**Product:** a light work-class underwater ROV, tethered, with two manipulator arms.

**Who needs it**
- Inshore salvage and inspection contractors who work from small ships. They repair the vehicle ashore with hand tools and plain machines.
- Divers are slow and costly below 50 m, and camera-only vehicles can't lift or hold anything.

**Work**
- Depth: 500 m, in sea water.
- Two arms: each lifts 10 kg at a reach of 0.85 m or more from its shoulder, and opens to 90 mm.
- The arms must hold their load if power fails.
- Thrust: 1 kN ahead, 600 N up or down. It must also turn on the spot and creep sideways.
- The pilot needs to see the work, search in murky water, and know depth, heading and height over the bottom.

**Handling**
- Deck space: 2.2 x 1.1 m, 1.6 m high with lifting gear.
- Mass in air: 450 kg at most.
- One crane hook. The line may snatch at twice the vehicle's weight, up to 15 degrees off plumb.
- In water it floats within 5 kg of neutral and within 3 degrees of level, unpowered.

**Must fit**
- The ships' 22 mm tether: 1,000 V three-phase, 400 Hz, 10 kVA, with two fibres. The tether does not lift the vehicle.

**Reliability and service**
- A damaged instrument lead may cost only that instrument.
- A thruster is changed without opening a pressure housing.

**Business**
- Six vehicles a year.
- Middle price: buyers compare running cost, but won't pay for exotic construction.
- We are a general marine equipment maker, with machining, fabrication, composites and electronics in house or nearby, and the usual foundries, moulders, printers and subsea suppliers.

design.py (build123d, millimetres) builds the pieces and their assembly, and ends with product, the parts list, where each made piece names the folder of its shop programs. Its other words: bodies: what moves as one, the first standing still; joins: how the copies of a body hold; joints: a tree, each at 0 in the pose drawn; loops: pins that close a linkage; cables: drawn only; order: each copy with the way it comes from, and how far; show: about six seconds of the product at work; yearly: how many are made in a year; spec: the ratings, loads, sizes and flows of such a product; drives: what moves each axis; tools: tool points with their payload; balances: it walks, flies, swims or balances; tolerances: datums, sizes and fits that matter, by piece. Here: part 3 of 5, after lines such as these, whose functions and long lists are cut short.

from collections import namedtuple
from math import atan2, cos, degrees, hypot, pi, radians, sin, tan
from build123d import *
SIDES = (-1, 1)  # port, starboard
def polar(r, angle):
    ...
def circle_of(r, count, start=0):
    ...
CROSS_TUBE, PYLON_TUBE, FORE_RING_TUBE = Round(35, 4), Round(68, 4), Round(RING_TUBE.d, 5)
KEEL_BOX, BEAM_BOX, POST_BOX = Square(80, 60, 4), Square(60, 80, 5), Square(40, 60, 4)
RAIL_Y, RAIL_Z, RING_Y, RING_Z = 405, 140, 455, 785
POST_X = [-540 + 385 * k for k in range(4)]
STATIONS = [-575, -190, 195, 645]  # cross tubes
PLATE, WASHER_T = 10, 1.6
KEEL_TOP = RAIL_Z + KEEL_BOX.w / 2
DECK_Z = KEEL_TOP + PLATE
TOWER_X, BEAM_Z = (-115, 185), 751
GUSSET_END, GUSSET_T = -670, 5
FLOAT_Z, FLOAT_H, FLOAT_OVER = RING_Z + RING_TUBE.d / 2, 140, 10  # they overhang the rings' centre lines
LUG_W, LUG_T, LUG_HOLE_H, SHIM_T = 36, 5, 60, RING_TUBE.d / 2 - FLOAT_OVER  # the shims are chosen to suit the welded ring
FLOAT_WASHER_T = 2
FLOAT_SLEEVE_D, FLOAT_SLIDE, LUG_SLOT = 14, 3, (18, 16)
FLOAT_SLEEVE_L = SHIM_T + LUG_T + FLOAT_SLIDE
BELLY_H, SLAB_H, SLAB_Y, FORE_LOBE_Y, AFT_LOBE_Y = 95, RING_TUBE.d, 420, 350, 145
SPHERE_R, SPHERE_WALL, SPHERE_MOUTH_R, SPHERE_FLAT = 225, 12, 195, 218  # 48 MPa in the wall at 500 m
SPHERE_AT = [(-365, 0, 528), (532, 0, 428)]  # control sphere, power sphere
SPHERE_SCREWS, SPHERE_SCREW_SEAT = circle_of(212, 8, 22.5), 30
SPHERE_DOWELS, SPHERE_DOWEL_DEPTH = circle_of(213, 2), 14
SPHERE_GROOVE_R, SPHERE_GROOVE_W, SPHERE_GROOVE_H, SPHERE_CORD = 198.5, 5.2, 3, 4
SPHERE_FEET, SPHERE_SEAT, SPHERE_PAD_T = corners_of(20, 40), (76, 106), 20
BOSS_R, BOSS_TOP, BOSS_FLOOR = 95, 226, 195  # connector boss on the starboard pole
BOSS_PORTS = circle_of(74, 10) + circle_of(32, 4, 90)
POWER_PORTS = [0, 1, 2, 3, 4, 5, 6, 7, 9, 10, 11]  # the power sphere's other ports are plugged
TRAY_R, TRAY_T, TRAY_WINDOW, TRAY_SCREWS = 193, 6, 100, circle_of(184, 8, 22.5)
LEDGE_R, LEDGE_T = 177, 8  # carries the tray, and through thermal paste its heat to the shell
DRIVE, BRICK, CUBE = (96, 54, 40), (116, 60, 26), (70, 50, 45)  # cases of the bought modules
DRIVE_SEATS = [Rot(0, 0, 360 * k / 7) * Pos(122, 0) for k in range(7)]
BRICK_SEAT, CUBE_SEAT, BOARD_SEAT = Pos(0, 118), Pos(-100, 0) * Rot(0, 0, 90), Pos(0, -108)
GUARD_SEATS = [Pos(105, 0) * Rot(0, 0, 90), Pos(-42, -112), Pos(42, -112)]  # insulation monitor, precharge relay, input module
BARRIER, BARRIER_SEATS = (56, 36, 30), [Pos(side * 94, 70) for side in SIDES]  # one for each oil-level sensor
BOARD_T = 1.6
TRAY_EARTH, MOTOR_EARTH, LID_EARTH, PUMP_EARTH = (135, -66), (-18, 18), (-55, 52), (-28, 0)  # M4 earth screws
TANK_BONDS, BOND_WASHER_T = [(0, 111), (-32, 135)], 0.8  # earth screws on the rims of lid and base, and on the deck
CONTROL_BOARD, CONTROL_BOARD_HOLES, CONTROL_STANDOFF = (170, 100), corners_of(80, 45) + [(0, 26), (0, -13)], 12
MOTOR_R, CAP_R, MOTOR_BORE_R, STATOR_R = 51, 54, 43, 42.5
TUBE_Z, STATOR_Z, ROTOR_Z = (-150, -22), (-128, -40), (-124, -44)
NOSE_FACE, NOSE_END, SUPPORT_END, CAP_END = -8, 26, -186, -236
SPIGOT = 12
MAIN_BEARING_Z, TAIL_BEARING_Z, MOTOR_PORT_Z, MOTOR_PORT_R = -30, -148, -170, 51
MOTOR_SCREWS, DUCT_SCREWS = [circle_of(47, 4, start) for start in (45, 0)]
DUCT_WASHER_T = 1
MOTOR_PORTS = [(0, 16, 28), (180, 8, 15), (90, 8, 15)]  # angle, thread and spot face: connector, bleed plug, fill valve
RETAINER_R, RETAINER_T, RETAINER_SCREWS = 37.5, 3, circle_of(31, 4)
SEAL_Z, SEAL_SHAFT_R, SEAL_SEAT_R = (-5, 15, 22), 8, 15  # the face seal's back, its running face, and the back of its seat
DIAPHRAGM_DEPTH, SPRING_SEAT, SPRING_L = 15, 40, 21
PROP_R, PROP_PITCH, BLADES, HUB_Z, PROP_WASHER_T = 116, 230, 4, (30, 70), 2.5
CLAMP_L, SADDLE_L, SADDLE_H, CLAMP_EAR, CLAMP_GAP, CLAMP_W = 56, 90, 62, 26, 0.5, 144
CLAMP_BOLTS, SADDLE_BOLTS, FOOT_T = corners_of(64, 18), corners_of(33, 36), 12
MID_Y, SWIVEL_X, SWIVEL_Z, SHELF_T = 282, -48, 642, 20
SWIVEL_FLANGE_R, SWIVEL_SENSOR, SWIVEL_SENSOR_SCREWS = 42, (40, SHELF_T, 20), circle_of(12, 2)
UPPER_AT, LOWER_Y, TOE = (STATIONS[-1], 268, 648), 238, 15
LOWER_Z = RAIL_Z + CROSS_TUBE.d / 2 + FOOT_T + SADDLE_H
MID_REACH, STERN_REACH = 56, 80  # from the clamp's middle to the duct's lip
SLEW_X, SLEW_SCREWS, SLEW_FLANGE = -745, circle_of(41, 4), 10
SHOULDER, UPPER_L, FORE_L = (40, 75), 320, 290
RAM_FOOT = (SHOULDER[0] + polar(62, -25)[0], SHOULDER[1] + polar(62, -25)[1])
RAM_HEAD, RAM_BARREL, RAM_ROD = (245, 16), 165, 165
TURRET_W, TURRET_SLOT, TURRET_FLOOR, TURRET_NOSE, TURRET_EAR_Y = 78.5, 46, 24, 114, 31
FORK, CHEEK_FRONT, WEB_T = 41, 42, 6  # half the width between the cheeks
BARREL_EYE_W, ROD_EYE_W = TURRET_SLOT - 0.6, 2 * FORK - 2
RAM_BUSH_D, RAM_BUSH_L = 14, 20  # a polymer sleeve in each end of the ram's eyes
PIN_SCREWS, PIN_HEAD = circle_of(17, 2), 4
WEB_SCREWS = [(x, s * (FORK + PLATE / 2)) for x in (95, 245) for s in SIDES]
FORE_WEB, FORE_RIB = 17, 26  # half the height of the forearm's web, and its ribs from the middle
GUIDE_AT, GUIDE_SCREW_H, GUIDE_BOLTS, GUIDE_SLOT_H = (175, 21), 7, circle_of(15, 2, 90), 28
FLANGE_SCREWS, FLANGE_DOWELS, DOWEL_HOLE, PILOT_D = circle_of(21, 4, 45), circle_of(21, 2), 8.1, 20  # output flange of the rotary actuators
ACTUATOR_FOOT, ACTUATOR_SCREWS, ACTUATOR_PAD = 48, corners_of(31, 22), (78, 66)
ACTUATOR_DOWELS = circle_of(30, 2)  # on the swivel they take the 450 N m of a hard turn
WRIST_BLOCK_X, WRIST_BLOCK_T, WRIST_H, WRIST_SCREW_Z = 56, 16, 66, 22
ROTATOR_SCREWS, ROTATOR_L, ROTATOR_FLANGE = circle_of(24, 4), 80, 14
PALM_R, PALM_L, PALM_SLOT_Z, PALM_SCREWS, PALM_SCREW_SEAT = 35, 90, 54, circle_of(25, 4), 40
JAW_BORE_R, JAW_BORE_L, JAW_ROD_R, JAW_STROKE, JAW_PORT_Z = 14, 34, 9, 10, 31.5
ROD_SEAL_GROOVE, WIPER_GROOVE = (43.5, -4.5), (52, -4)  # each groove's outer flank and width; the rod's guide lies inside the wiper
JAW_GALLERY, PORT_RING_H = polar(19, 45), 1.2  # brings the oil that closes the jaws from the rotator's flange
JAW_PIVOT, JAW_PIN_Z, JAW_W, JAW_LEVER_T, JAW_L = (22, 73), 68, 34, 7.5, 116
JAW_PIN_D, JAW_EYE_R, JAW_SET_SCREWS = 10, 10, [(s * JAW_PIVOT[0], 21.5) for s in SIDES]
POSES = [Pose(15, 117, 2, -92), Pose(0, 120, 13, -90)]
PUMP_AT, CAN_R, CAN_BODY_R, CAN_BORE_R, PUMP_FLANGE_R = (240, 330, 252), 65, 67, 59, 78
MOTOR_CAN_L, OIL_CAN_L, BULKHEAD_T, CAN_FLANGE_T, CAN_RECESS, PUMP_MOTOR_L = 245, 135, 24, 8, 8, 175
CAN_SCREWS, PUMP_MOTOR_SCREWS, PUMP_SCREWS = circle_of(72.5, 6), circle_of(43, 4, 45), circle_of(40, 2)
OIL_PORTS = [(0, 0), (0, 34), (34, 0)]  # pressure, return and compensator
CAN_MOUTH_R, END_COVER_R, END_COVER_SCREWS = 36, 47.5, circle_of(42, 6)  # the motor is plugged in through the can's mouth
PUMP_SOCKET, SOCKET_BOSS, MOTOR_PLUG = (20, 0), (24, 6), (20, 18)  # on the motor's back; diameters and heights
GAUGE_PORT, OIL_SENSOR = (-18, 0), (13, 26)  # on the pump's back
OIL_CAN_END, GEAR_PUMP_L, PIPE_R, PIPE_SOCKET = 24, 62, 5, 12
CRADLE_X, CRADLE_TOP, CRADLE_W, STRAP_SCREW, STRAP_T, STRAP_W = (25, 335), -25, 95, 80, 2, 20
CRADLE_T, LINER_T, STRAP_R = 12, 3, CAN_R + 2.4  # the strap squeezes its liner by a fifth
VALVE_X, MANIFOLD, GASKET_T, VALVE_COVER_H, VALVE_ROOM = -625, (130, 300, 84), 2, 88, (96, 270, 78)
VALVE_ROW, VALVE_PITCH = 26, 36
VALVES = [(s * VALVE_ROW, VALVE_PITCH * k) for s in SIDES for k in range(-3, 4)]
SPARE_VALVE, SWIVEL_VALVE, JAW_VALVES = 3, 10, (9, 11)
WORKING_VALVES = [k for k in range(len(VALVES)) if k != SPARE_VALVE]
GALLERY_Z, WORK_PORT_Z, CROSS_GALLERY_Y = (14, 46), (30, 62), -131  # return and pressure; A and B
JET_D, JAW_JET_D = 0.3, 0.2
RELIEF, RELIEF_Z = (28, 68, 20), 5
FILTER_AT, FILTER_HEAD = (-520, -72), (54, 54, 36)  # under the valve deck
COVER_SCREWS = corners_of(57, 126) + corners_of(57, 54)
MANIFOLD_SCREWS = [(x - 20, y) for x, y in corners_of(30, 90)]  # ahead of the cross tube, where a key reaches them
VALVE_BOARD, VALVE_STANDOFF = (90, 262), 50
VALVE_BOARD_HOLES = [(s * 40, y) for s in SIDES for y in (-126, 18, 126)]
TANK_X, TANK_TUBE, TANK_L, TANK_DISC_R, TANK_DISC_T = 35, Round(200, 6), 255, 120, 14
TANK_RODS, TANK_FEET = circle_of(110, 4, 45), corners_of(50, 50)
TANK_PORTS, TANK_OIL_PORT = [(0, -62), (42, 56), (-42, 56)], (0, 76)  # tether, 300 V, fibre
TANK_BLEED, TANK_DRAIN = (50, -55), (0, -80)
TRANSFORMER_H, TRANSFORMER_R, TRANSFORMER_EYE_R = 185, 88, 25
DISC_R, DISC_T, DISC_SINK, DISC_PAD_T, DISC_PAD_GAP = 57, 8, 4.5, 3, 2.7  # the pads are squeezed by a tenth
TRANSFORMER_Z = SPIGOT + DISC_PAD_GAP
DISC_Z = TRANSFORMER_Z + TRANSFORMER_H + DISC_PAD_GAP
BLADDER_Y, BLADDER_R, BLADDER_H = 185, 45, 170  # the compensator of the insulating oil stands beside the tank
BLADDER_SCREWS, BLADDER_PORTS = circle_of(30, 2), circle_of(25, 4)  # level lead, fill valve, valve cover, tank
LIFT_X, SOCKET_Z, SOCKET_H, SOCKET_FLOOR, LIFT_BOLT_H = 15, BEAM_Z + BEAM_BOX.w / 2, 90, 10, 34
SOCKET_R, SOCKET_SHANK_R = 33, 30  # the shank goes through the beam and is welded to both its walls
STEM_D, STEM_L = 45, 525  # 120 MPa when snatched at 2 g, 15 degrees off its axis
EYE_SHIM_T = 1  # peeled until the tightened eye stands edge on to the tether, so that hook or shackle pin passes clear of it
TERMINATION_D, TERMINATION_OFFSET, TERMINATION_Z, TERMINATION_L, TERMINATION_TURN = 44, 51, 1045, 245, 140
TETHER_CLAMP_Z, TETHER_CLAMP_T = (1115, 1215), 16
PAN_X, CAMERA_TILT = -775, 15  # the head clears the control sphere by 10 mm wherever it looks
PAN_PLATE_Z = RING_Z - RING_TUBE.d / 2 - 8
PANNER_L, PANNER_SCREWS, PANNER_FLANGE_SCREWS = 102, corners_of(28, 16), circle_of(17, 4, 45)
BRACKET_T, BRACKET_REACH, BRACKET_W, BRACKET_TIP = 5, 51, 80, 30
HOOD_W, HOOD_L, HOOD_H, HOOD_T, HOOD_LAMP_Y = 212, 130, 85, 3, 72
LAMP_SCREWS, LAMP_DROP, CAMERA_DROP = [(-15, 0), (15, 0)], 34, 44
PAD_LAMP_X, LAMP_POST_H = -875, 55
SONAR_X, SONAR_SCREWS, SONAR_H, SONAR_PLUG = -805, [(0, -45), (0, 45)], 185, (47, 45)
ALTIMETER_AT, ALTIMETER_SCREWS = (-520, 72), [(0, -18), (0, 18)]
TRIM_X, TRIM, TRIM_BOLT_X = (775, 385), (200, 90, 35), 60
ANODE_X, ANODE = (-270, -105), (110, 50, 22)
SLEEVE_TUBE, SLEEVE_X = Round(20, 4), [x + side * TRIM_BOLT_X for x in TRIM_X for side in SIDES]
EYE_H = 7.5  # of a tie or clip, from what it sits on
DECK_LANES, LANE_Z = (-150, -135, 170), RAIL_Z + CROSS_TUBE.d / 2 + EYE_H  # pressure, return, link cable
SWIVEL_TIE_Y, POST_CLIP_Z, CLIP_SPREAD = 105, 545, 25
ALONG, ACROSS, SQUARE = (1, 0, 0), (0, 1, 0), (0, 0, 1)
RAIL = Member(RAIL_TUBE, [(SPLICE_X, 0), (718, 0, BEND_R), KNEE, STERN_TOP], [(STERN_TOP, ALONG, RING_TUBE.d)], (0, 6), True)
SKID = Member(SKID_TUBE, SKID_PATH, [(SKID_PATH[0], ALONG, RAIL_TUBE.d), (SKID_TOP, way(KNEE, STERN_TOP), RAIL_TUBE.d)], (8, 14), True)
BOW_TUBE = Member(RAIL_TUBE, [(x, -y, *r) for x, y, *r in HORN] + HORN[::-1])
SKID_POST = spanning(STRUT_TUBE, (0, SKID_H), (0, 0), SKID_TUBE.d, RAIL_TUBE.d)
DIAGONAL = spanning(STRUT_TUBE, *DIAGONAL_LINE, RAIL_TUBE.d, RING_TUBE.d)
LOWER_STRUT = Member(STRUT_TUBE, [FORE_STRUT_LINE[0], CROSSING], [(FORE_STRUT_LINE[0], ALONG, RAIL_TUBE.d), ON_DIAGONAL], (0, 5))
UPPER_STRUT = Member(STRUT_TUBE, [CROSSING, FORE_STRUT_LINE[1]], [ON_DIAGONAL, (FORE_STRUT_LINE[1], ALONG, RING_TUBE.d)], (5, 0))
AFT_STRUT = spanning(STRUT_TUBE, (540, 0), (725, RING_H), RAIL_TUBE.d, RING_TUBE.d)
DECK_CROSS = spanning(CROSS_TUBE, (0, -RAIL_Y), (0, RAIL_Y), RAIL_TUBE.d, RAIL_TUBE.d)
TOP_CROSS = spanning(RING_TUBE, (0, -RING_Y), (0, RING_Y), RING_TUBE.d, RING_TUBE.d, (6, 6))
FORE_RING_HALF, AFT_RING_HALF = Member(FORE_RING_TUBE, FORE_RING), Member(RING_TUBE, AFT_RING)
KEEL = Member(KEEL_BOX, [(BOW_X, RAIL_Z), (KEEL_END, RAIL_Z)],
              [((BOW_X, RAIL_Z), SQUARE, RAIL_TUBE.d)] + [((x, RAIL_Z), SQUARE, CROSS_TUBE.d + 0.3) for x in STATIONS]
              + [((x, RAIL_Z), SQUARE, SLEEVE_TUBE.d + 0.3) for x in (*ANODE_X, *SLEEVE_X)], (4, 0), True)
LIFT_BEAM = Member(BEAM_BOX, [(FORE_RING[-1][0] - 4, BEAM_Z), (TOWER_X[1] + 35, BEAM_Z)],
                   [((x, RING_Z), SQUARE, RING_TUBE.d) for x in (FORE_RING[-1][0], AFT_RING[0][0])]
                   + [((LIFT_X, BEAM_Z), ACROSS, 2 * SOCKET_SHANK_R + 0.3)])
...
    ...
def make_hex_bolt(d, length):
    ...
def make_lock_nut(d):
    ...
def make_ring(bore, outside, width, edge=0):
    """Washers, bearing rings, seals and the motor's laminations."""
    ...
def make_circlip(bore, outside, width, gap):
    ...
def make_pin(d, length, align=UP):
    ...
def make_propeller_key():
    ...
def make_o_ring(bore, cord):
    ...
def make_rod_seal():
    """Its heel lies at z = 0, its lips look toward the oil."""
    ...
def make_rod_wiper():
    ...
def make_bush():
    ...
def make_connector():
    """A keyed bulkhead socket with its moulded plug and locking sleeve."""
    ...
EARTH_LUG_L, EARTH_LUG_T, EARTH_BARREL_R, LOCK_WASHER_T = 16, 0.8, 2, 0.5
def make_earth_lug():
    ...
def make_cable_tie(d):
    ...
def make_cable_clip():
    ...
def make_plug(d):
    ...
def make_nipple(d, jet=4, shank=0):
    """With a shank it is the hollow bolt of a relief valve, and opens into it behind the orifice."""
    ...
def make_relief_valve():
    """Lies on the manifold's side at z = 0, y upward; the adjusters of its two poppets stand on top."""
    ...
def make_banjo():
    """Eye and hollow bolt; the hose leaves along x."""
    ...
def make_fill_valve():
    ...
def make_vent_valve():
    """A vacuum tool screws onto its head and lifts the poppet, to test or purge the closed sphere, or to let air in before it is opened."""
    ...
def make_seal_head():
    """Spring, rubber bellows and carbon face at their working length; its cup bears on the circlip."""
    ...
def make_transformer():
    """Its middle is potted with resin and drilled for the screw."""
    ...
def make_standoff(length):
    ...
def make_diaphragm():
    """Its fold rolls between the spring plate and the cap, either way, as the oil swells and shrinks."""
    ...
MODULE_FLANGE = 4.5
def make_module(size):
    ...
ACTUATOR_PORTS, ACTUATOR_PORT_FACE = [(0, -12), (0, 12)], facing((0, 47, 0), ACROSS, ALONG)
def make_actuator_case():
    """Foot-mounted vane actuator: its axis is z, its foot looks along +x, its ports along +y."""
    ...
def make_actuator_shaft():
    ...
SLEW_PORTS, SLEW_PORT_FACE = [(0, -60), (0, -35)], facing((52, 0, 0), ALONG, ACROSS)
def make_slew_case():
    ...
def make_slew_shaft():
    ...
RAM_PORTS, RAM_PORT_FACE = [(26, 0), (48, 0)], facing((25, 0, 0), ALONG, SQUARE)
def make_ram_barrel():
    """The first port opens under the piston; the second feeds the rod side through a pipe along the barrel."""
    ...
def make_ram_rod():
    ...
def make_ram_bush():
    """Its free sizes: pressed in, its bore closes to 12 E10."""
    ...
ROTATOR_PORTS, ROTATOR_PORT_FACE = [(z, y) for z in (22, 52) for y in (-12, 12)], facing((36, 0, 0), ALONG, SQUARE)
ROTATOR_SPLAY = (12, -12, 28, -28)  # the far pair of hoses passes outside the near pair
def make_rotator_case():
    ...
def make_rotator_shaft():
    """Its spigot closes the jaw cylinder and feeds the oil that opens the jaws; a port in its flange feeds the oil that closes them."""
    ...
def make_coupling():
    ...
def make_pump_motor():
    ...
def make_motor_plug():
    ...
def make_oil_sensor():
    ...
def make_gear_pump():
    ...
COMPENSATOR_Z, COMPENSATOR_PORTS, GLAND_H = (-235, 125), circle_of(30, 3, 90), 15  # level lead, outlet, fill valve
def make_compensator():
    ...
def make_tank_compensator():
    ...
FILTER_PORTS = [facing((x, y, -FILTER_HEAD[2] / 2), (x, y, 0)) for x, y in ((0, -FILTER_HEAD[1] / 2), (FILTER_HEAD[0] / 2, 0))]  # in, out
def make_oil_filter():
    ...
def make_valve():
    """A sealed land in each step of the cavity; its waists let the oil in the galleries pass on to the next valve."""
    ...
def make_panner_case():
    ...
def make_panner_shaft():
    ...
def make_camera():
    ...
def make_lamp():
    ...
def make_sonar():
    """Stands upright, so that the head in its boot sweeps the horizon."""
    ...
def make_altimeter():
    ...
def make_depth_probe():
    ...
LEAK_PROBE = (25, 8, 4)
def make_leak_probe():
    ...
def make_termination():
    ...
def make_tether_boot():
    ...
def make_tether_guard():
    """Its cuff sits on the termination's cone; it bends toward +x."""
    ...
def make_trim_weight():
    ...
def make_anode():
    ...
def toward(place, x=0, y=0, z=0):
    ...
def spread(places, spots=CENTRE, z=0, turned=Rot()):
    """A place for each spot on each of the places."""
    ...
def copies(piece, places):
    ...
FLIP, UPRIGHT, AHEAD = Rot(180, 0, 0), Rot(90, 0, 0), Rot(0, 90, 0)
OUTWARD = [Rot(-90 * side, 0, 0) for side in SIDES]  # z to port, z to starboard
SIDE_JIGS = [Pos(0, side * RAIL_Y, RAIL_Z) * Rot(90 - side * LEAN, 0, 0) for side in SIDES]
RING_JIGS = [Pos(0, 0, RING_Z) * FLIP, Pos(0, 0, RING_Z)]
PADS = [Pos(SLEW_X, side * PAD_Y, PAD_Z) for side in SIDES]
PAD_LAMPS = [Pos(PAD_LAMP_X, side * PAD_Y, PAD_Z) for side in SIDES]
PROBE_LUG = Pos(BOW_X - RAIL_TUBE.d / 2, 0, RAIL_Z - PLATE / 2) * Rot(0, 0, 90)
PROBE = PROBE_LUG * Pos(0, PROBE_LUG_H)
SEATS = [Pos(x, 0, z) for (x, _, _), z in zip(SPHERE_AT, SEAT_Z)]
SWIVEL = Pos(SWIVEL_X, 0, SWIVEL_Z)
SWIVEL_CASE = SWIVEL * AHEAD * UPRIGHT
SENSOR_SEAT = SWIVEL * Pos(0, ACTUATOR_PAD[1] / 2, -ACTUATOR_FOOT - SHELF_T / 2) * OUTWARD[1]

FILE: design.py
# Thruster clamps, port before starboard: mid, upper stern, lower stern. Each stands on its -y side
CLAMPS = ([SWIVEL * Pos(0, side * MID_Y) * AHEAD * Rot(0, 0, 90 - 90 * side) for side in SIDES]
          + [Pos(UPPER_AT[0], side * UPPER_AT[1], UPPER_AT[2]) * AHEAD * Rot(0, 0, -90) for side in SIDES]
          + [Pos(STATIONS[-1], side * LOWER_Y, LOWER_Z) * Rot(0, 0, -side * TOE) * AHEAD * Rot(0, 0, 90) for side in SIDES])
THRUSTER_NAMES = [f"{side} {row} propeller" for row in ("mid", "upper", "lower") for side in ("port", "starboard")]
CONNECTOR_TURNS = [-90, -90, 90, 90, 135, 45]
THRUSTERS = [clamp * Pos(0, 0, MID_REACH if k < 2 else STERN_REACH) * Rot(0, 0, CONNECTOR_TURNS[k]) for k, clamp in enumerate(CLAMPS)]
CLAMP_TOPS = [clamp * Rot(-90, 0, 0) for clamp in CLAMPS]
THRUSTER_PLUGS, THRUSTER_BLEEDS, THRUSTER_FILLS = [[t * motor_port(angle, MOTOR_PORT_R) for t in THRUSTERS] for angle, _, _ in MOTOR_PORTS]

BASES = [Pos(*centre) * OUTWARD[1] for centre in SPHERE_AT]
TRAYS = [base * FLIP for base in BASES]
TRAY_TOPS = spread(TRAYS, z=TRAY_T)
DRIVES = [TRAY_TOPS[1] * place for place in DRIVE_SEATS]
BRICKS, CUBES = [t * BRICK_SEAT * FLIP for t in TRAYS], [t * CUBE_SEAT * FLIP for t in TRAYS]
GUARDS, CONTROL_SEAT = [TRAYS[1] * place * FLIP for place in GUARD_SEATS], TRAY_TOPS[0] * BOARD_SEAT
BARRIERS = [TRAYS[1] * place * FLIP for place in BARRIER_SEATS]
CONTROL_PLUGS = spread(BASES[:1], BOSS_PORTS, BOSS_TOP)
POWER_PLUGS = spread(BASES[1:], [BOSS_PORTS[k] for k in POWER_PORTS], BOSS_TOP)
BLANKS = spread(BASES[1:], [p for k, p in enumerate(BOSS_PORTS) if k not in POWER_PORTS], BOSS_TOP)

TANK = Pos(TANK_X, 0, DECK_Z + TANK_DISC_T)
LID = TANK * Pos(0, 0, TANK_L) * FLIP
LID_TOP = TANK * Pos(0, 0, TANK_L + TANK_DISC_T)
TANK_PLUGS = spread([LID_TOP], TANK_PORTS)
BLADDER = Pos(TANK_X, BLADDER_Y, DECK_Z)
BLADDER_GLAND, BLADDER_FILL, *BLADDER_NIPPLES = spread([BLADDER], BLADDER_PORTS, BLADDER_H)
TANK_NIPPLE, TANK_BLEEDS = LID_TOP * Pos(*TANK_OIL_PORT), [LID_TOP * Pos(*TANK_BLEED), TANK * Pos(*TANK_DRAIN, -TANK_DISC_T) * FLIP]
# Leak probes lie at the bottom of each half of each sphere (cover, base), and on the floor of the tank
LEAK_SEATS = [p for face, base in zip(TRAY_TOPS, BASES) for p in (face * Pos(0, 6 - TRAY_R), base * Pos(0, TRAY_R - 7, LEDGE_T))]
LEAK_SEATS.append(TANK * Pos(0, TRANSFORMER_R + 0.5, SPIGOT + LEAK_PROBE[1] / 2) * OUTWARD[1])
MODULES = ([(p, DRIVE) for p in DRIVES] + [(p, BRICK) for p in BRICKS] + [(p, CUBE) for p in CUBES] + [(LID * RECTIFIER_SEAT, BRICK)]
           + [(p, CUBE) for p in GUARDS] + [(p, BARRIER) for p in BARRIERS])

PUMP, COMPENSATOR = [Pos(PUMP_AT[0], side * PUMP_AT[1], PUMP_AT[2]) * AHEAD * Rot(0, 0, 90) for side in SIDES]
PUMP_BACK = PUMP * Pos(0, 0, BULKHEAD_T + SPIGOT)
PIPE = PUMP_BACK * Pos(0, 0, GEAR_PUMP_L - PIPE_SOCKET + 0.5)
END_COVER = PUMP * FLIP * Pos(0, 0, MOTOR_CAN_L - CAN_RECESS)
PUMP_PLUG, MOTOR_BACK = END_COVER * Pos(0, 0, CAN_RECESS), PUMP * FLIP * Pos(0, 0, SPIGOT + PUMP_MOTOR_L)
INNER_PLUG, GAUGE = MOTOR_BACK * Pos(*PUMP_SOCKET, SOCKET_BOSS[1]), PUMP_BACK * Pos(*GAUGE_PORT, GEAR_PUMP_L)
CRADLES = [Pos(x, side * PUMP_AT[1], PUMP_AT[2]) * Rot(0, 0, 90 * side) * UPRIGHT for side in SIDES for x in CRADLE_X]
OIL_NIPPLES = spread([PUMP], OIL_PORTS, BULKHEAD_T + OIL_CAN_L)
PUMP_BLEEDS = [PUMP * Location(bulkhead_port(side).offset(-1)) for side in SIDES]
COMPENSATOR_GLAND, COMPENSATOR_NIPPLE, COMPENSATOR_FILL = spread([COMPENSATOR], COMPENSATOR_PORTS, COMPENSATOR_Z[1])
FILTER = Pos(*FILTER_AT, KEEL_TOP)
FILTER_NIPPLES = [FILTER * Location(port) for port in FILTER_PORTS]

PACK = Pos(VALVE_X, 0, DECK_Z)
PACK_TOP = PACK * Pos(0, 0, MANIFOLD[2])

PACK_COVER = PACK_TOP * Pos(0, 0, 0.85 * GASKET_T)  # the gasket is squeezed
PACK_PLUG, PACK_NIPPLE = spread([PACK_COVER * Location(COVER_END)], circle_of(-COVER_PORT_X, 2))
PACK_BLEED = PACK_COVER * Pos(*COVER_BLEED, VALVE_COVER_H)


def port_face(valve):
    x, y = VALVES[valve]
    side = x / VALVE_ROW
    return PACK * Location(manifold_side(side)) * Pos(side * y, 0)


def work_ports(valve):
    return spread([port_face(valve)], [(0, z) for z in WORK_PORT_Z], RELIEF[2] * (valve in WORKING_VALVES))


RELIEFS = [port_face(k) for k in WORKING_VALVES]
WORK_NIPPLES = [p for k in WORKING_VALVES if k not in JAW_VALVES for p in work_ports(k)]
JAW_NIPPLES = [p for k in JAW_VALVES for p in work_ports(k)]
MOUTHS = spread([PACK * Location(manifold_end(side)) for side in SIDES], [(x, z) for x in (VALVE_ROW, -VALVE_ROW) for z in GALLERY_Z])
SIDE_PLUGS = work_ports(SPARE_VALVE) + spread([PACK * Location(manifold_side(1))], [(CROSS_GALLERY_Y, z) for z in GALLERY_Z])

ARM_NAMES = ["port", "starboard"]
TURRETS = [pad * Pos(0, 0, PLATE) * Rot(0, 0, 180 + pose.slew) for pad, pose in zip(PADS, POSES)]
UPPERS = [t * Pos(SHOULDER[0], 0, SHOULDER[1]) * Rot(0, -pose.upper, 0) for t, pose in zip(TURRETS, POSES)]
ELBOWS = spread(UPPERS, [(UPPER_L, 0)])
FORES = [e * Rot(0, pose.upper - pose.fore, 0) for e, pose in zip(ELBOWS, POSES)]
WRISTS = [f * Pos(FORE_L, 0) * Rot(0, pose.fore - pose.hand, 0) for f, pose in zip(FORES, POSES)]
ARM_CASES = [f * p * UPRIGHT for f in FORES for p in (Pos(), Pos(FORE_L, 0) * Rot(0, 0, 180))]
GUIDES = spread(UPPERS, [(GUIDE_AT[0], 0)], GUIDE_AT[1]) + spread(FORES, [(FORE_L / 2 - FORE_RIB, 0)], FORE_WEB)
ARM_SHAFTS = [p for pair in zip(ELBOWS, WRISTS) for p in pair]
ROTATORS = [w * Pos(WRIST_BLOCK_X + WRIST_BLOCK_T, 0) * AHEAD * Rot(0, 0, 180) for w in WRISTS]
ROLLS = spread(ROTATORS, turned=Rot(0, 0, 90))
PALMS = spread(ROLLS, z=ROTATOR_L + ROTATOR_FLANGE)
PALM_PLUGS = [p * Rot(0, 0, 45) * Pos(PALM_R - 2, 0, JAW_PORT_Z) * AHEAD for p in PALMS]
JAWS = [p * Rot(0, 0, angle) * Pos(JAW_PIVOT[0], 0, JAW_PIVOT[1]) * UPRIGHT for p in PALMS for angle in (0, 180)]
RAM_FEET, RAM_HEADS = spread(TURRETS, [(RAM_FOOT[0], 0)], RAM_FOOT[1]), spread(UPPERS, [(RAM_HEAD[0], 0)], RAM_HEAD[1])
RAM_WAYS = [(head.position - foot.position).normalized() for foot, head in zip(RAM_FEET, RAM_HEADS)]
BARRELS, RODS = [[Location(facing(p.position, w, toward(p, y=1).cross(w))) for p, w in zip(ends, RAM_WAYS)] for ends in (RAM_FEET, RAM_HEADS)]
# Hose ends, A and B: on each vane actuator (elbow and wrist of each arm, then the swivel), slew, ram and rotator
VANE_NIPPLES = [spread([case * Location(ACTUATOR_PORT_FACE)], ACTUATOR_PORTS) for case in ARM_CASES + [SWIVEL_CASE]]
SLEW_NIPPLES = [spread([pad * Location(SLEW_PORT_FACE)], SLEW_PORTS) for pad in PADS]
RAM_BANJOS = [spread([barrel * Location(RAM_PORT_FACE)], RAM_PORTS, 0, Rot(0, 0, -90 * side)) for barrel, side in zip(BARRELS, SIDES)]
ROTATOR_BANJOS = [[r * Location(ROTATOR_PORT_FACE) * Pos(*p) * Rot(0, 0, 180 + splay) for p, splay in zip(ROTATOR_PORTS, ROTATOR_SPLAY)] for r in ROTATORS]


def both_sides(places):
    return [place * out for place in places for out in OUTWARD]


def cheeks(places):
    return [place * UPRIGHT * Pos(0, 0, z) for place in places for z in (FORK, -FORK - PLATE)]


RAM_BUSHES = [place for eyes in zip(BARRELS, RODS) for eye, width in zip(eyes, (BARREL_EYE_W, ROD_EYE_W))
              for place in spread(both_sides([eye]), z=width / 2 - RAM_BUSH_L)]
PAN = Pos(PAN_X, 0, PAN_PLATE_Z) * FLIP
HEAD = Pos(PAN_X, 0, PAN_PLATE_Z - PANNER_L - BRACKET_T - BRACKET_REACH)
TILTED = HEAD * Rot(0, -CAMERA_TILT, 0)
PANNER_CASES = [PAN, HEAD * Pos(0, BRACKET_REACH) * UPRIGHT]
PANNER_SHAFTS = [PAN, TILTED * Pos(0, BRACKET_REACH) * UPRIGHT]
HOOD = TILTED * Pos(0, 0, -BRACKET_REACH - BRACKET_T - HOOD_T)
LAMPS = spread([HOOD], circle_of(HOOD_LAMP_Y, 2, -90)) + spread(PAD_LAMPS, z=-LAMP_POST_H)
SONAR = Pos(SONAR_X, 0, DECK_Z)
STEM = Pos(LIFT_X, 0, SOCKET_Z + SOCKET_FLOOR)
TETHER_CLAMPS = [Pos(LIFT_X, 0, z) * Rot(0, 0, TERMINATION_TURN) for z in TETHER_CLAMP_Z]
TERMINATION = Pos(LIFT_X, 0) * Pos(*polar(TERMINATION_OFFSET, TERMINATION_TURN), TERMINATION_Z)
TETHER_GUARD = TERMINATION * Pos(0, 0, TERMINATION_L) * Rot(0, 0, TERMINATION_TURN)
EYE = STEM * Pos(0, 0, STEM_L + EYE_SHIM_T) * Rot(0, 0, TERMINATION_TURN)
SET_SCREWS = [c * Pos(x, 0, TETHER_CLAMP_T / 2) * Rot(0, 90 * side, 0) for x, side in zip(CLAMP_ENDS, SIDES) for c in TETHER_CLAMPS]
ANODES = [Pos(x, 0, RAIL_Z) for x in ANODE_X]
TRIMS = [Pos(x, 0, RAIL_Z) for x in TRIM_X]  # both to starboard, against the pump unit
TRIM_BOLTS = spread(TRIMS, circle_of(TRIM_BOLT_X, 2))
KEEL_SIDE = KEEL_BOX.h / 2
DECK_TIES = [Pos(x, y, LANE_Z - EYE_H) for x in STATIONS[1:3] for y in DECK_LANES]
SWIVEL_TIES = spread([SWIVEL], circle_of(SWIVEL_TIE_Y, 2, -90), PYLON_TUBE.d / 2)
POST_CLIPS = [Location(facing((TOWER_X[1], side * POST_BOX.h / 2, POST_CLIP_Z), (0, side, 0), SQUARE)) for side in SIDES]
SPHERE_RUNS = [Pos(*SPHERE_AT[1]) * Rot(0, 4 * side, 0) for side in SIDES]  # two leads go round the back of the power sphere
SPHERE_CLIPS = [run * Rot(0, 0, side * CLIP_SPREAD) * Location(facing((SPHERE_R, 0, 0), ALONG, ACROSS)) for side in SIDES for run in SPHERE_RUNS]
EARTHS = (spread(THRUSTERS, [MOTOR_EARTH], TUBE_Z[0] - 4, FLIP) + spread(TRAYS, [TRAY_EARTH], 0, Rot(0, 180, 0)) + spread([LID], [LID_EARTH], SPIGOT)
          + spread([PUMP], [PUMP_EARTH], -SPIGOT - PUMP_MOTOR_L, FLIP) + spread([LID_TOP, TANK], TANK_BONDS[:1], 0, Rot(0, 0, 170))
          + spread([TANK], TANK_BONDS[1:], -TANK_DISC_T, Rot(0, 0, 180)))
# Serrated washers bite through the coats, and bond spheres, tank and thrusters to the frame and its anodes
SEAT_BONDS, FOOT_BONDS = spread(SEATS, SPHERE_FEET, 0, FLIP), spread(CLAMP_TOPS, SADDLE_BOLTS, -SADDLE_H - FOOT_T, FLIP)
DECK_BONDS, ROD_BONDS = spread([TANK], TANK_FEET, -TANK_DISC_T - PLATE, FLIP), spread([LID_TOP], TANK_RODS)
BONDS = FOOT_BONDS + SEAT_BONDS + DECK_BONDS + ROD_BONDS
CONNECTORS = THRUSTER_PLUGS + CONTROL_PLUGS + POWER_PLUGS + TANK_PLUGS + [PUMP_PLUG, PACK_PLUG]
NIPPLES = [PACK_NIPPLE, TANK_NIPPLE, COMPENSATOR_NIPPLE] + OIL_NIPPLES + BLADDER_NIPPLES + FILTER_NIPPLES + sum(VANE_NIPPLES + SLEW_NIPPLES, [])
BANJOS = sum(RAM_BANJOS + ROTATOR_BANJOS, [])
OIL_PLUGS = THRUSTER_BLEEDS + SIDE_PLUGS + PALM_PLUGS + PUMP_BLEEDS + TANK_BLEEDS + [PACK_BLEED]
FILLS = THRUSTER_FILLS + [COMPENSATOR_FILL, BLADDER_FILL]

if __name__ == "__main__":
    assembly = Compound(children=[
        UPRIGHT * seat(KEEL) * make_keel(),  # Keel-1
        *copies(make_keel_sleeve(), [Pos(x, 0, RAIL_Z) * UPRIGHT for x in SLEEVE_X]),  # Keel sleeve
        *copies(make_anode_boss(), spread(ANODES, turned=UPRIGHT)),  # Anode boss
        *copies(make_deck_cross(), [Pos(x, 0, RAIL_Z) * seat(DECK_CROSS) for x in STATIONS]),  # Deck cross
        *copies(make_rail(), [jig * seat(RAIL) for jig in SIDE_JIGS]),  # Rail
        Pos(0, 0, RAIL_Z) * seat(BOW_TUBE) * make_bow_tube(),  # Bow tube-1
        *copies(make_skid_post(), [jig * Pos(x, 0) * seat(SKID_POST) for jig in SIDE_JIGS for x in POST_X]),  # Skid post
        *copies(make_skid(), [jig * seat(SKID) for jig in SIDE_JIGS]),  # Skid
        *copies(make_gusset(), spread(SIDE_JIGS, z=-GUSSET_T / 2)),  # Gusset
        *copies(make_diagonal(), [jig * seat(DIAGONAL) for jig in SIDE_JIGS]),  # Diagonal
        *copies(make_lower_strut(), [jig * seat(LOWER_STRUT) for jig in SIDE_JIGS]),  # Lower strut
        *copies(make_upper_strut(), [jig * seat(UPPER_STRUT) for jig in SIDE_JIGS]),  # Upper strut
        *copies(make_aft_strut(), [jig * seat(AFT_STRUT) for jig in SIDE_JIGS]),  # Aft strut
        *copies(make_fore_ring_half(), [jig * seat(FORE_RING_HALF) for jig in RING_JIGS]),  # Fore ring half
        *copies(make_aft_ring_half(), [jig * seat(AFT_RING_HALF) for jig in RING_JIGS]),  # Aft ring half
        *copies(make_top_cross(), [Pos(x, 0, RING_Z) * seat(TOP_CROSS) for x in (PAN_X, UPPER_AT[0])]),  # Top cross
        *copies(make_tower_post(), [Pos(x, 0) * UPRIGHT * seat(TOWER_POST) for x in TOWER_X]),  # Tower post
        UPRIGHT * seat(LIFT_BEAM) * make_lift_beam(),  # Lift beam-1
        UPRIGHT * seat(SPHERE_POST) * make_sphere_post(),  # Sphere post-1
        *copies(make_pylon(), [Pos(0, side * UPPER_AT[1]) * UPRIGHT * seat(PYLON) for side in SIDES]),  # Pylon
        *copies(make_float_lug(), LUGS),  # Float lug
        PROBE_LUG * make_probe_lug(),  # Probe lug-1
        *copies(make_arm_pad(), PADS),  # Arm pad
        Pos(VALVE_X, 0, KEEL_TOP) * make_valve_deck(),  # Valve deck-1
        Pos(TANK_X, 0, KEEL_TOP) * make_tank_deck(),  # Tank deck-1
        *copies(make_sphere_seat(), SEATS),  # Sphere seat
        Pos(sum(TOWER_X) / 2, 0, SWIVEL_Z - ACTUATOR_FOOT - SHELF_T) * make_swivel_shelf(),  # Swivel shelf-1
        Pos(PAN_X, 0, PAN_PLATE_Z) * make_pan_plate(),  # Pan plate-1
        *copies(make_cradle(), spread(CRADLES, z=-CRADLE_T / 2)),  # Cradle
        *copies(make_thruster_foot(), spread(CLAMP_TOPS, z=-SADDLE_H - FOOT_T)),  # Thruster foot

        Pos(LIFT_X, 0, SOCKET_Z) * make_lift_socket(),  # Lift socket-1
        STEM * make_lift_stem(),  # Lift stem-1
        Pos(LIFT_X + SOCKET_R, 0, SOCKET_Z + LIFT_BOLT_H) * AHEAD * make_hex_bolt(16, 90),  # Lift bolt-1
        Pos(LIFT_X - SOCKET_R, 0, SOCKET_Z + LIFT_BOLT_H) * Rot(0, -90, 0) * make_lock_nut(16),  # Lift nut-1
        STEM * Pos(0, 0, STEM_L) * make_ring(31, 44, EYE_SHIM_T),  # Eye shim-1
        EYE * make_eye_bolt(),  # Eye bolt-1
        *copies(make_tether_clamp(), TETHER_CLAMPS),  # Tether clamp
        *copies(make_pin(8, 12, DOWN), SET_SCREWS[:2]),  # Stem screw
        *copies(make_pin(6, 8, DOWN), SET_SCREWS[2:]),  # Set screw
        TERMINATION * make_termination(),  # Termination-1
        TERMINATION * make_tether_boot(),  # Tether boot-1
        TETHER_GUARD * make_tether_guard(),  # Tether guard-1

        Pos(0, 0, FLOAT_Z) * make_fore_float(),  # Fore float-1
        Pos(0, 0, FLOAT_Z) * make_aft_float(),  # Aft float-1
        Pos(0, 0, FLOAT_Z - BELLY_H) * make_fore_belly(),  # Fore belly-1
        Pos(0, 0, FLOAT_Z - BELLY_H) * make_aft_belly(),  # Aft belly-1
        *copies(make_float_insert(), spread(LUGS, [(0, LUG_HOLE_H)], -SHIM_T)),  # Float insert
        *copies(make_ring(FLOAT_SLEEVE_D + 0.5, 24, SHIM_T), spread(LUGS, [(0, LUG_HOLE_H)], -SHIM_T)),  # Float shim
        *copies(make_ring(10.5, FLOAT_SLEEVE_D, FLOAT_SLEEVE_L), spread(LUGS, [(0, LUG_HOLE_H)], -SHIM_T)),  # Float sleeve
        *copies(make_ring(10.5, 20, FLOAT_WASHER_T), spread(LUGS, [(0, LUG_HOLE_H)], LUG_T + FLOAT_SLIDE)),  # Float washer
        *copies(make_hex_bolt(10, 35), spread(LUGS, [(0, LUG_HOLE_H)], LUG_T + FLOAT_SLIDE + FLOAT_WASHER_T)),  # Float bolt

        *copies(make_sphere_base(), BASES),  # Sphere base
        *copies(make_sphere_cover(), [base * Rot(0, 180, 0) for base in BASES]),  # Sphere cover
        *copies(make_o_ring(2 * SPHERE_GROOVE_R, SPHERE_CORD), spread(BASES, z=-SPHERE_GROOVE_H / 2)),  # Sphere O-ring
        *copies(make_pin(8, 24), spread(BASES, SPHERE_DOWELS, -11)),  # Sphere dowel
        *copies(make_cap_screw(8, 45), spread(BASES, SPHERE_SCREWS, SPHERE_SCREW_SEAT)),  # Sphere screw
        *copies(make_sphere_pad(), spread(SEATS, z=PLATE)),  # Sphere pad
        *copies(make_ring(8.4, 15, BOND_WASHER_T), BONDS),  # Bond washer
        *copies(make_cap_screw(8, 45), spread(SEAT_BONDS, z=BOND_WASHER_T)),  # Seat screw
        TRAYS[0] * make_control_tray(),  # Control tray-1
        TRAYS[1] * make_power_tray(),  # Power tray-1
        *copies(make_cap_screw(5, 16), spread(TRAY_TOPS, TRAY_SCREWS)),  # Tray screw
        *copies(make_module(DRIVE), DRIVES),  # Motor drive
        BRICKS[0] * make_module(BRICK),  # Multiplexer-1
        BRICKS[1] * make_module(BRICK),  # Converter-1
        CUBES[0] * make_module(CUBE),  # Attitude sensor-1
        CUBES[1] * make_module(CUBE),  # Contactor-1
        GUARDS[0] * make_module(CUBE),  # Insulation monitor-1
        GUARDS[1] * make_module(CUBE),  # Precharge relay-1
        GUARDS[2] * make_module(CUBE),  # Input module-1
        *copies(make_module(BARRIER), BARRIERS),  # Sensor barrier
        *copies(make_cap_screw(4, 10), spread([p for module in MODULES for p in module_screws(*module)], z=MODULE_FLANGE)),  # Module screw
        *copies(make_standoff(CONTROL_STANDOFF), spread([CONTROL_SEAT], CONTROL_BOARD_HOLES)),  # Short standoff
        CONTROL_SEAT * Pos(0, 0, CONTROL_STANDOFF) * make_control_board(),  # Control board-1
        *copies(make_leak_probe(), LEAK_SEATS),  # Leak probe
        *copies(make_cap_screw(3, 8), spread([CONTROL_SEAT], CONTROL_BOARD_HOLES, CONTROL_STANDOFF + BOARD_T)),  # Board screw
        *copies(make_connector(), CONNECTORS),  # Connector
        *copies(make_plug(16), BLANKS),  # Blanking plug
        *copies(make_vent_valve(), spread(BASES, z=BOSS_TOP)),  # Vent valve
        *copies(make_ring(4.3, 8, LOCK_WASHER_T), EARTHS),  # Earth lock washer
        *copies(make_earth_lug(), spread(EARTHS, z=LOCK_WASHER_T)),  # Earth lug
        *copies(make_cap_screw(4, 10), spread(EARTHS, z=LOCK_WASHER_T + EARTH_LUG_T)),  # Earth screw

        *copies(make_motor_tube(), THRUSTERS),  # Motor tube
        *copies(make_motor_nose(), THRUSTERS),  # Motor nose
        *copies(make_motor_support(), THRUSTERS),  # Motor support
        *copies(make_motor_cap(), THRUSTERS),  # Motor cap
        *copies(make_motor_shaft(), THRUSTERS),  # Motor shaft
        *copies(make_ring(48, 2 * STATOR_R - 0.06, STATOR_Z[1] - STATOR_Z[0], 1), spread(THRUSTERS, z=STATOR_Z[0])),  # Stator
        *copies(make_ring(20, 46.4, ROTOR_Z[1] - ROTOR_Z[0], 0.6), spread(THRUSTERS, z=ROTOR_Z[0])),  # Rotor
        *copies(make_ring(24.5, 40, 12, 0.5), [t * Pos(0, 0, MAIN_BEARING_Z + z) for t in THRUSTERS for z in (0, 12)]),  # Main bearing outer
        *copies(make_ring(17, 24.4, 12, 0.5), [t * Pos(0, 0, MAIN_BEARING_Z + z) for t in THRUSTERS for z in (0, 12)]),  # Main bearing inner
        *copies(make_ring(17.2, 28, 8, 0.3), spread(THRUSTERS, z=TAIL_BEARING_Z)),  # Tail bearing outer
        *copies(make_ring(12, 17.1, 8, 0.3), spread(THRUSTERS, z=TAIL_BEARING_Z)),  # Tail bearing inner
        *copies(make_bearing_retainer(), spread(THRUSTERS, z=MAIN_BEARING_Z - RETAINER_T)),  # Bearing retainer
        *copies(make_cap_screw(4, 10), spread(THRUSTERS, RETAINER_SCREWS, MAIN_BEARING_Z - RETAINER_T, FLIP)),  # Retainer screw
        *copies(make_circlip(16.2, 21, 1, 2), spread(THRUSTERS, z=MAIN_BEARING_Z + 24)),  # Shaft circlip
        *copies(make_seal_head(), THRUSTERS),  # Shaft seal
        *copies(make_ring(17, 2 * SEAL_SEAT_R + 0.3, SEAL_Z[2] - SEAL_Z[1], 0.3), spread(THRUSTERS, z=SEAL_Z[1])),  # Seal seat
        *copies(make_o_ring(82, 2.5), [t * Pos(0, 0, z) for t in THRUSTERS for z in (TUBE_Z[1] - 6.3, TUBE_Z[0] + 6.3)]),  # Motor O-ring
        *copies(make_diaphragm(), spread(THRUSTERS, z=SUPPORT_END)),  # Diaphragm
        *copies(make_spring_plate(), spread(THRUSTERS, z=SUPPORT_END - DIAPHRAGM_DEPTH)),  # Spring plate
        *copies(make_oil_spring(), spread(THRUSTERS, z=SUPPORT_END - SPRING_SEAT)),  # Oil spring
        *copies(make_cap_screw(4, 55), spread(THRUSTERS, MOTOR_SCREWS, SUPPORT_END - 8, FLIP)),  # Cap screw
        *copies(make_cap_screw(4, 25), spread(THRUSTERS, MOTOR_SCREWS, NOSE_FACE)),  # Nose screw
        *copies(make_ring(4.3, 12, DUCT_WASHER_T), spread(THRUSTERS, DUCT_SCREWS)),  # Duct washer
        *copies(make_cap_screw(4, 20), spread(THRUSTERS, DUCT_SCREWS, DUCT_WASHER_T)),  # Duct screw
        *copies(make_plug(8), OIL_PLUGS),  # Oil plug
        *copies(make_fill_valve(), FILLS),  # Fill valve
        *copies(make_duct(), THRUSTERS),  # Duct
        *copies(make_left_propeller(), THRUSTERS[::2]),  # Left propeller
        *copies(make_right_propeller(), THRUSTERS[1::2]),  # Right propeller
        *copies(make_propeller_hub(), THRUSTERS),  # Propeller hub
        *copies(make_propeller_key(), [t * Location(KEY_SEAT) for t in THRUSTERS]),  # Propeller key
        *copies(make_ring(10.5, 30, PROP_WASHER_T), spread(THRUSTERS, z=HUB_Z[1])),  # Propeller washer
        *copies(make_lock_nut(10), spread(THRUSTERS, z=HUB_Z[1] + PROP_WASHER_T)),  # Propeller nut
        *copies(make_clamp_saddle(), CLAMPS),  # Clamp saddle
        *copies(make_clamp_cap(), CLAMPS),  # Clamp cap
        *copies(make_ring(6.4, 12, WASHER_T), spread(CLAMP_TOPS, CLAMP_BOLTS, CLAMP_EAR)),  # Clamp washer
        *copies(make_cap_screw(6, 40), spread(CLAMP_TOPS, CLAMP_BOLTS, CLAMP_EAR + WASHER_T)),  # Clamp screw

        *copies(make_cap_screw(8, 25), spread(FOOT_BONDS, z=BOND_WASHER_T)),  # Saddle screw
        *copies(make_swivel_flange(), spread(both_sides([SWIVEL]), z=FORK)),  # Swivel flange
        *copies(make_swivel_tube(), [SWIVEL * Rot(0, 0, angle) * seat(SWIVEL_TUBE) for angle in (180, 0)]),  # Swivel tube
        SWIVEL * OUTWARD[1] * Pos(0, 0, FORK) * make_ring(2 * SWIVEL_FLANGE_R + 0.2, 93, PLATE, 0.5),  # Swivel ring-1
        SENSOR_SEAT * drilled_plate(*SWIVEL_SENSOR, 2, SWIVEL_SENSOR_SCREWS, 5.5),  # Swivel sensor-1
        *copies(make_cap_screw(5, 30), spread([SENSOR_SEAT], SWIVEL_SENSOR_SCREWS, SWIVEL_SENSOR[2])),  # Swivel sensor screw

        *copies(make_actuator_case(), ARM_CASES + [SWIVEL_CASE]),  # Actuator case
        *copies(make_actuator_shaft(), spread(ARM_SHAFTS + [SWIVEL], turned=UPRIGHT)),  # Actuator shaft
        *copies(make_cap_screw(6, 20), spread([c * AHEAD * Rot(0, 0, 90) for c in ARM_CASES], ACTUATOR_SCREWS, ACTUATOR_FOOT + PLATE)),  # Foot screw
        *copies(make_cap_screw(6, 30), spread([SWIVEL], ACTUATOR_SCREWS, -ACTUATOR_FOOT - SHELF_T, FLIP)),  # Shelf screw
        *copies(make_pin(8, 30), spread([SWIVEL], ACTUATOR_DOWELS, -ACTUATOR_FOOT - SHELF_T)),  # Shelf dowel
        *copies(make_cap_screw(8, 25), spread(both_sides(ARM_SHAFTS + [SWIVEL]), FLANGE_SCREWS, FORK + PLATE)),  # Flange screw
        *copies(make_slew_case(), PADS),  # Slew case
        *copies(make_slew_shaft(), spread(TURRETS, z=-PLATE)),  # Slew shaft
        *copies(make_cap_screw(8, 25), spread(PADS, SLEW_SCREWS, PLATE)),  # Slew screw
        *copies(make_turret(), TURRETS),  # Turret
        *copies(make_cap_screw(8, 30), spread(TURRETS, FLANGE_SCREWS, TURRET_FLOOR)),  # Turret screw
        *copies(make_bush(), spread(both_sides(UPPERS), z=TURRET_W / 2)),  # Shoulder bush
        *copies(make_shoulder_pin(), spread(both_sides(UPPERS), z=FORK + PLATE)),  # Shoulder pin
        *copies(make_cap_screw(5, 12), spread(both_sides(UPPERS), PIN_SCREWS, FORK + PLATE + PIN_HEAD)),  # Pin screw
        *copies(make_arm_cheek(), cheeks(UPPERS)),  # Arm cheek
        *copies(make_arm_web(), spread(UPPERS, z=-CHEEK_FRONT - WEB_T)),  # Arm web
        *copies(make_cap_screw(5, 16), spread(UPPERS, WEB_SCREWS, -CHEEK_FRONT - WEB_T, FLIP)),  # Web screw
        *copies(make_ram_barrel(), BARRELS),  # Ram barrel
        *copies(make_ram_rod(), RODS),  # Ram rod
        *copies(make_ram_bush(), RAM_BUSHES),  # Ram bush
        *copies(make_pin(12, 80), spread(RAM_FEET, [(0, 40)], 0, UPRIGHT)),  # Ram foot pin
        *copies(make_pin(12, 100), spread(RAM_HEADS, [(0, 50)], 0, UPRIGHT)),  # Ram head pin
        *copies(make_pin(4, 10, DOWN), spread(RAM_FEET, [(16, TURRET_EAR_Y)], 0, AHEAD)),  # Foot set screw
        *copies(make_pin(4, 10, DOWN), spread(RAM_HEADS, circle_of(FORK + PLATE / 2, 2, 90), 16)),  # Head set screw
        *copies(make_forearm(), spread(FORES, [(FORE_L / 2, 0)], 0, UPRIGHT)),  # Forearm
        *copies(make_hose_guide(), spread(GUIDES, [(-PLATE / 2, 0)], 0, AHEAD * Rot(0, 0, 90))),  # Hose guide
        *copies(make_cap_screw(5, 20), spread(both_sides(spread(GUIDES[:2], z=GUIDE_SCREW_H)), z=FORK + PLATE)),  # Guide screw
        *copies(make_cap_screw(5, 45), spread(GUIDES[2:], GUIDE_BOLTS, -2 * FORE_WEB, FLIP)),  # Guide bolt
        *copies(make_wrist_cheek(), cheeks(WRISTS)),  # Wrist cheek
        *copies(make_wrist_block(), ROTATORS),  # Wrist block
        *copies(make_cap_screw(6, 25), spread(both_sides(WRISTS), WRIST_SCREWS, FORK + PLATE)),  # Wrist screw
        *copies(make_rotator_case(), ROTATORS),  # Rotator case
        *copies(make_rotator_shaft(), ROLLS),  # Rotator shaft
        *copies(make_cap_screw(6, 25), spread(ROTATORS, ROTATOR_SCREWS, -WRIST_BLOCK_T, FLIP)),  # Rotator screw
        *copies(make_palm(), PALMS),  # Palm
        *copies(make_cap_screw(5, 50), spread(PALMS, PALM_SCREWS, PALM_SCREW_SEAT)),  # Palm screw
        *copies(make_jaw_piston(), PALMS),  # Jaw piston
        *copies(make_o_ring(24, 2.5), spread(PALMS, z=PISTON_RING_Z)),  # Piston O-ring
        *copies(make_o_ring(24, 2.5), spread(PALMS, z=SPIGOT_RING_Z)),  # Palm O-ring
        *copies(make_rod_seal(), spread(PALMS, z=ROD_SEAL_GROOVE[0])),  # Rod seal
        *copies(make_rod_wiper(), spread(PALMS, z=WIPER_GROOVE[0])),  # Rod wiper
        *copies(make_o_ring(3, 1.5), spread(PALMS, [JAW_GALLERY], PORT_RING_H / 2)),  # Port O-ring
        *copies(make_pin(JAW_PIN_D, 32), spread(PALMS, [(0, 16)], JAW_PIN_Z, UPRIGHT)),  # Cross pin
        *copies(make_jaw(), JAWS),  # Jaw
        *copies(make_pin(8, 50), spread(JAWS, z=-25)),  # Jaw pin
        *copies(make_pin(4, 10, DOWN), spread(PALMS, JAW_SET_SCREWS, JAW_PIVOT[1] + 14)),  # Jaw set screw

        PUMP * make_pump_bulkhead(),  # Pump bulkhead-1
        PUMP * FLIP * make_motor_can(),  # Motor can-1
        END_COVER * make_end_cover(),  # End cover-1
        END_COVER * Pos(0, 0, -6.3) * make_o_ring(68, 2.5),  # End cover O-ring-1
        *copies(make_cap_screw(4, 16), spread([END_COVER], END_COVER_SCREWS, CAN_RECESS)),  # End cover screw
        INNER_PLUG * make_motor_plug(),  # Motor plug-1
        PUMP * Pos(0, 0, BULKHEAD_T) * make_oil_can(),  # Oil can-1
        *copies(make_o_ring(114, 2.5), [PUMP * Pos(0, 0, z) for z in (-6.3, BULKHEAD_T + 6.3)]),  # Can O-ring
        *copies(make_cap_screw(5, 40), spread([PUMP], CAN_SCREWS, -CAN_FLANGE_T, FLIP)),  # Can screw
        PUMP * Pos(0, 0, -SPIGOT) * make_pump_motor(),  # Pump motor-1
        *copies(make_cap_screw(6, 60), spread([PUMP_BACK], PUMP_MOTOR_SCREWS)),  # Pump motor screw
        PUMP * Pos(0, 0, BULKHEAD_T / 2) * make_coupling(),  # Coupling-1
        PUMP_BACK * make_gear_pump(),  # Gear pump-1
        GAUGE * make_oil_sensor(),  # Oil sensor-1
        PIPE * make_pressure_pipe(),  # Pressure pipe-1
        *copies(make_o_ring(7, 1.5), [PIPE * Pos(0, 0, z) for z in (PIPE_RING_Z, PIPE_L - PIPE_RING_Z)]),  # Pipe O-ring
        *copies(make_cap_screw(6, 20), spread([PUMP_BACK], PUMP_SCREWS, 10)),  # Pump screw
        COMPENSATOR * make_compensator(),  # Compensator-1
        BLADDER * make_tank_compensator(),  # Tank compensator-1
        *copies(make_cap_screw(6, 20), spread([BLADDER], BLADDER_SCREWS, -PLATE, FLIP)),  # Compensator screw
        FILTER * make_oil_filter(),  # Oil filter-1
        *copies(make_cap_screw(6, 20), spread([FILTER], ALTIMETER_SCREWS, PLATE)),  # Filter screw
        *copies(make_strap_liner(), CRADLES),  # Strap liner
        *copies(make_strap(), CRADLES),  # Strap
        *copies(make_cap_screw(6, 16), spread([c * Rot(-90, 0, 0) for c in CRADLES], circle_of(STRAP_SCREW, 2), CRADLE_TOP + STRAP_T)),  # Strap screw
        PACK * make_manifold(),  # Manifold-1
        *copies(make_cap_screw(6, 20), spread([PACK], MANIFOLD_SCREWS, -PLATE, FLIP)),  # Manifold screw
        *copies(make_valve(), spread([PACK_TOP], VALVES)),  # Valve
        *copies(make_nipple(8), NIPPLES),  # Hose nipple
        *copies(make_relief_valve(), RELIEFS),  # Relief valve
        *copies(make_nipple(8, JET_D, RELIEF[2]), WORK_NIPPLES),  # Metering nipple
        *copies(make_nipple(8, JAW_JET_D, RELIEF[2]), JAW_NIPPLES),  # Jaw nipple
        *copies(make_banjo(), BANJOS),  # Banjo
        *copies(make_nipple(12), MOUTHS[:2]),  # Feed nipple
        *copies(make_plug(12), MOUTHS[2:]),  # Gallery plug
        *copies(make_standoff(VALVE_STANDOFF), spread([PACK_TOP], VALVE_BOARD_HOLES)),  # Long standoff
        PACK_TOP * Pos(0, 0, VALVE_STANDOFF) * make_valve_board(),  # Valve board-1
        *copies(make_cap_screw(3, 8), spread([PACK_TOP], VALVE_BOARD_HOLES, VALVE_STANDOFF + BOARD_T)),  # Board screw
        PACK_TOP * make_valve_gasket(),  # Valve gasket-1
        PACK_COVER * make_valve_cover(),  # Valve cover-1
        *copies(make_ring(6.4, 12, WASHER_T), spread([PACK_COVER], COVER_SCREWS, VALVE_COVER_H)),  # Cover washer
        *copies(make_cap_screw(6, 100), spread([PACK_COVER], COVER_SCREWS, VALVE_COVER_H + WASHER_T)),  # Cover screw

        TANK * make_tank_base(),  # Tank base-1
        TANK * make_tank_tube(),  # Tank tube-1
        LID * make_tank_lid(),  # Tank lid-1
        *copies(make_o_ring(185, 3), spread([TANK, LID], z=6)),  # Tank O-ring
        *copies(make_pin(8, 295, DOWN), spread([LID_TOP], TANK_RODS, 13)),  # Tie rod
        *copies(make_lock_nut(8), spread(ROD_BONDS, z=BOND_WASHER_T)),  # Tie nut
        *copies(make_cap_screw(8, 25), spread(DECK_BONDS, z=BOND_WASHER_T)),  # Tank screw
        TANK * Pos(0, 0, TRANSFORMER_Z) * make_transformer(),  # Transformer-1
        *copies(make_transformer_pad(), [TANK * Pos(0, 0, z - (DISC_PAD_GAP + DISC_PAD_T) / 2) for z in (TRANSFORMER_Z, DISC_Z)]),  # Transformer pad
        TANK * Pos(0, 0, DISC_Z) * make_transformer_disc(),  # Transformer disc-1
        TANK * Pos(0, 0, DISC_Z - DISC_SINK) * make_cap_screw(12, 200),  # Transformer screw-1
        LID * RECTIFIER_SEAT * make_module(BRICK),  # Rectifier-1

        *copies(make_panner_case(), PANNER_CASES),  # Panner case
        *copies(make_panner_shaft(), PANNER_SHAFTS),  # Panner shaft
        *copies(make_head_bracket(), [HEAD, TILTED * Rot(0, 180, 0) * UPRIGHT]),  # Head bracket
        *copies(make_cap_screw(6, 16), spread(PANNER_CASES[:1], PANNER_SCREWS, -8, FLIP) + spread(PANNER_CASES[1:], PANNER_SCREWS, -BRACKET_T, FLIP)),  # Panner screw
        *copies(make_cap_screw(5, 12), spread(PANNER_SHAFTS, PANNER_FLANGE_SCREWS, PANNER_L + BRACKET_T)),  # Bracket screw
        HOOD * make_camera_hood(),  # Camera hood-1
        HOOD * make_camera(),  # Camera-1
        *copies(make_cap_screw(6, 20), spread([HOOD], PANNER_SCREWS, HOOD_T + BRACKET_T)),  # Camera screw
        *copies(make_lamp(), LAMPS),  # Lamp
        *copies(make_cap_screw(6, 12), spread(LAMPS[:2], LAMP_SCREWS, HOOD_T)),  # Lamp screw
        *copies(make_lamp_post(), PAD_LAMPS),  # Lamp post
        *copies(make_cap_screw(6, 75), spread(PAD_LAMPS, LAMP_SCREWS, PLATE)),  # Post screw
        SONAR * make_sonar(),  # Sonar-1
        Pos(*ALTIMETER_AT, KEEL_TOP) * make_altimeter(),  # Altimeter-1
        *copies(make_cap_screw(6, 20), spread([Pos(*ALTIMETER_AT)], ALTIMETER_SCREWS, DECK_Z) + spread([Pos(SONAR_X, 0)], SONAR_SCREWS, KEEL_TOP, FLIP)),  # Sensor screw
        PROBE * make_depth_probe(),  # Depth probe-1
        PROBE * Pos(0, 0, PLATE) * make_lock_nut(10),  # Probe nut-1

        *copies(make_trim_weight(), spread(TRIMS, [(0, KEEL_SIDE)], 0, OUTWARD[1])),  # Trim weight
        *copies(make_lock_nut(10), spread(TRIM_BOLTS, [(0, KEEL_SIDE + TRIM[2])], 0, OUTWARD[1])),  # Trim nut
        *copies(make_anode(), spread(both_sides(ANODES), z=KEEL_SIDE)),  # Anode
        *copies(make_hex_bolt(10, 110), spread(TRIM_BOLTS, [(0, -KEEL_SIDE)], 0, OUTWARD[0])),  # Keel bolt
        *copies(make_hex_bolt(10, 40), spread(both_sides(ANODES), z=KEEL_SIDE + ANODE[2])),  # Anode bolt
        *copies(make_cable_tie(CROSS_TUBE.d), DECK_TIES),  # Deck tie
        *copies(make_cable_tie(PYLON_TUBE.d), SWIVEL_TIES),  # Swivel tie
        *copies(make_cable_clip(), POST_CLIPS + SPHERE_CLIPS),  # Cable clip
    ])


# ---- Pieces
ALU, SHEET_ALU, CAST_ALU, STAINLESS, ACETAL = "aluminium 6061-T6", "aluminium 5052-H32", "aluminium A356", "stainless steel 316", "acetal (POM)"
BLACK, YELLOW, DARK, PALE = "#17171a paint", "#f3dc4e paint", "#26272b anodised aluminium", "#d6d4bf paint"


def made(material, finish, *names):
    return {name: {"folder": name.lower().replace(" ", "_"), "material": material, "finish": finish} for name in names}


def unit(name, grams, finish, material=ALU, threads=()):
    return {"bought": name, "grams": grams, "finish": finish, "material": material, "threads": list(threads)}


COARSE = {3: 0.5, 4: 0.7, 5: 0.8, 6: 1, 8: 1.25, 10: 1.5, 12: 1.75, 20: 2.5}


def tapped(face, spots, d, depth, pitch=None):
    return [{"male": False, "d": d, "pitch": pitch or COARSE[d], "from": face.from_local_coords((x, y, 0)), "to": face.from_local_coords((x, y, -depth))}
            for x, y in spots]


def ported(face, spots):
    return tapped(face, spots, 8, 9, 1)


def stem(d, pitch, end, start=0):
    return [{"male": True, "d": d, "pitch": pitch, "from": [0, 0, start], "to": [0, 0, end]}]


THRUSTER_MOTOR = "frameless brushless motor 85 x 88, 300 V 1.2 kW, 9 N m in oil, with Hall sensors"
ACTUATOR = "hydraulic vane rotary actuator, dowelled foot, two flanges on taper roller bearings for 500 N m of tilt, adjustable end stops, 160 N m at 140 bar"
SLEW_ACTUATOR = "hydraulic vane rotary actuator, face mount, end stops 120 degrees apart, 200 N m at 140 bar"
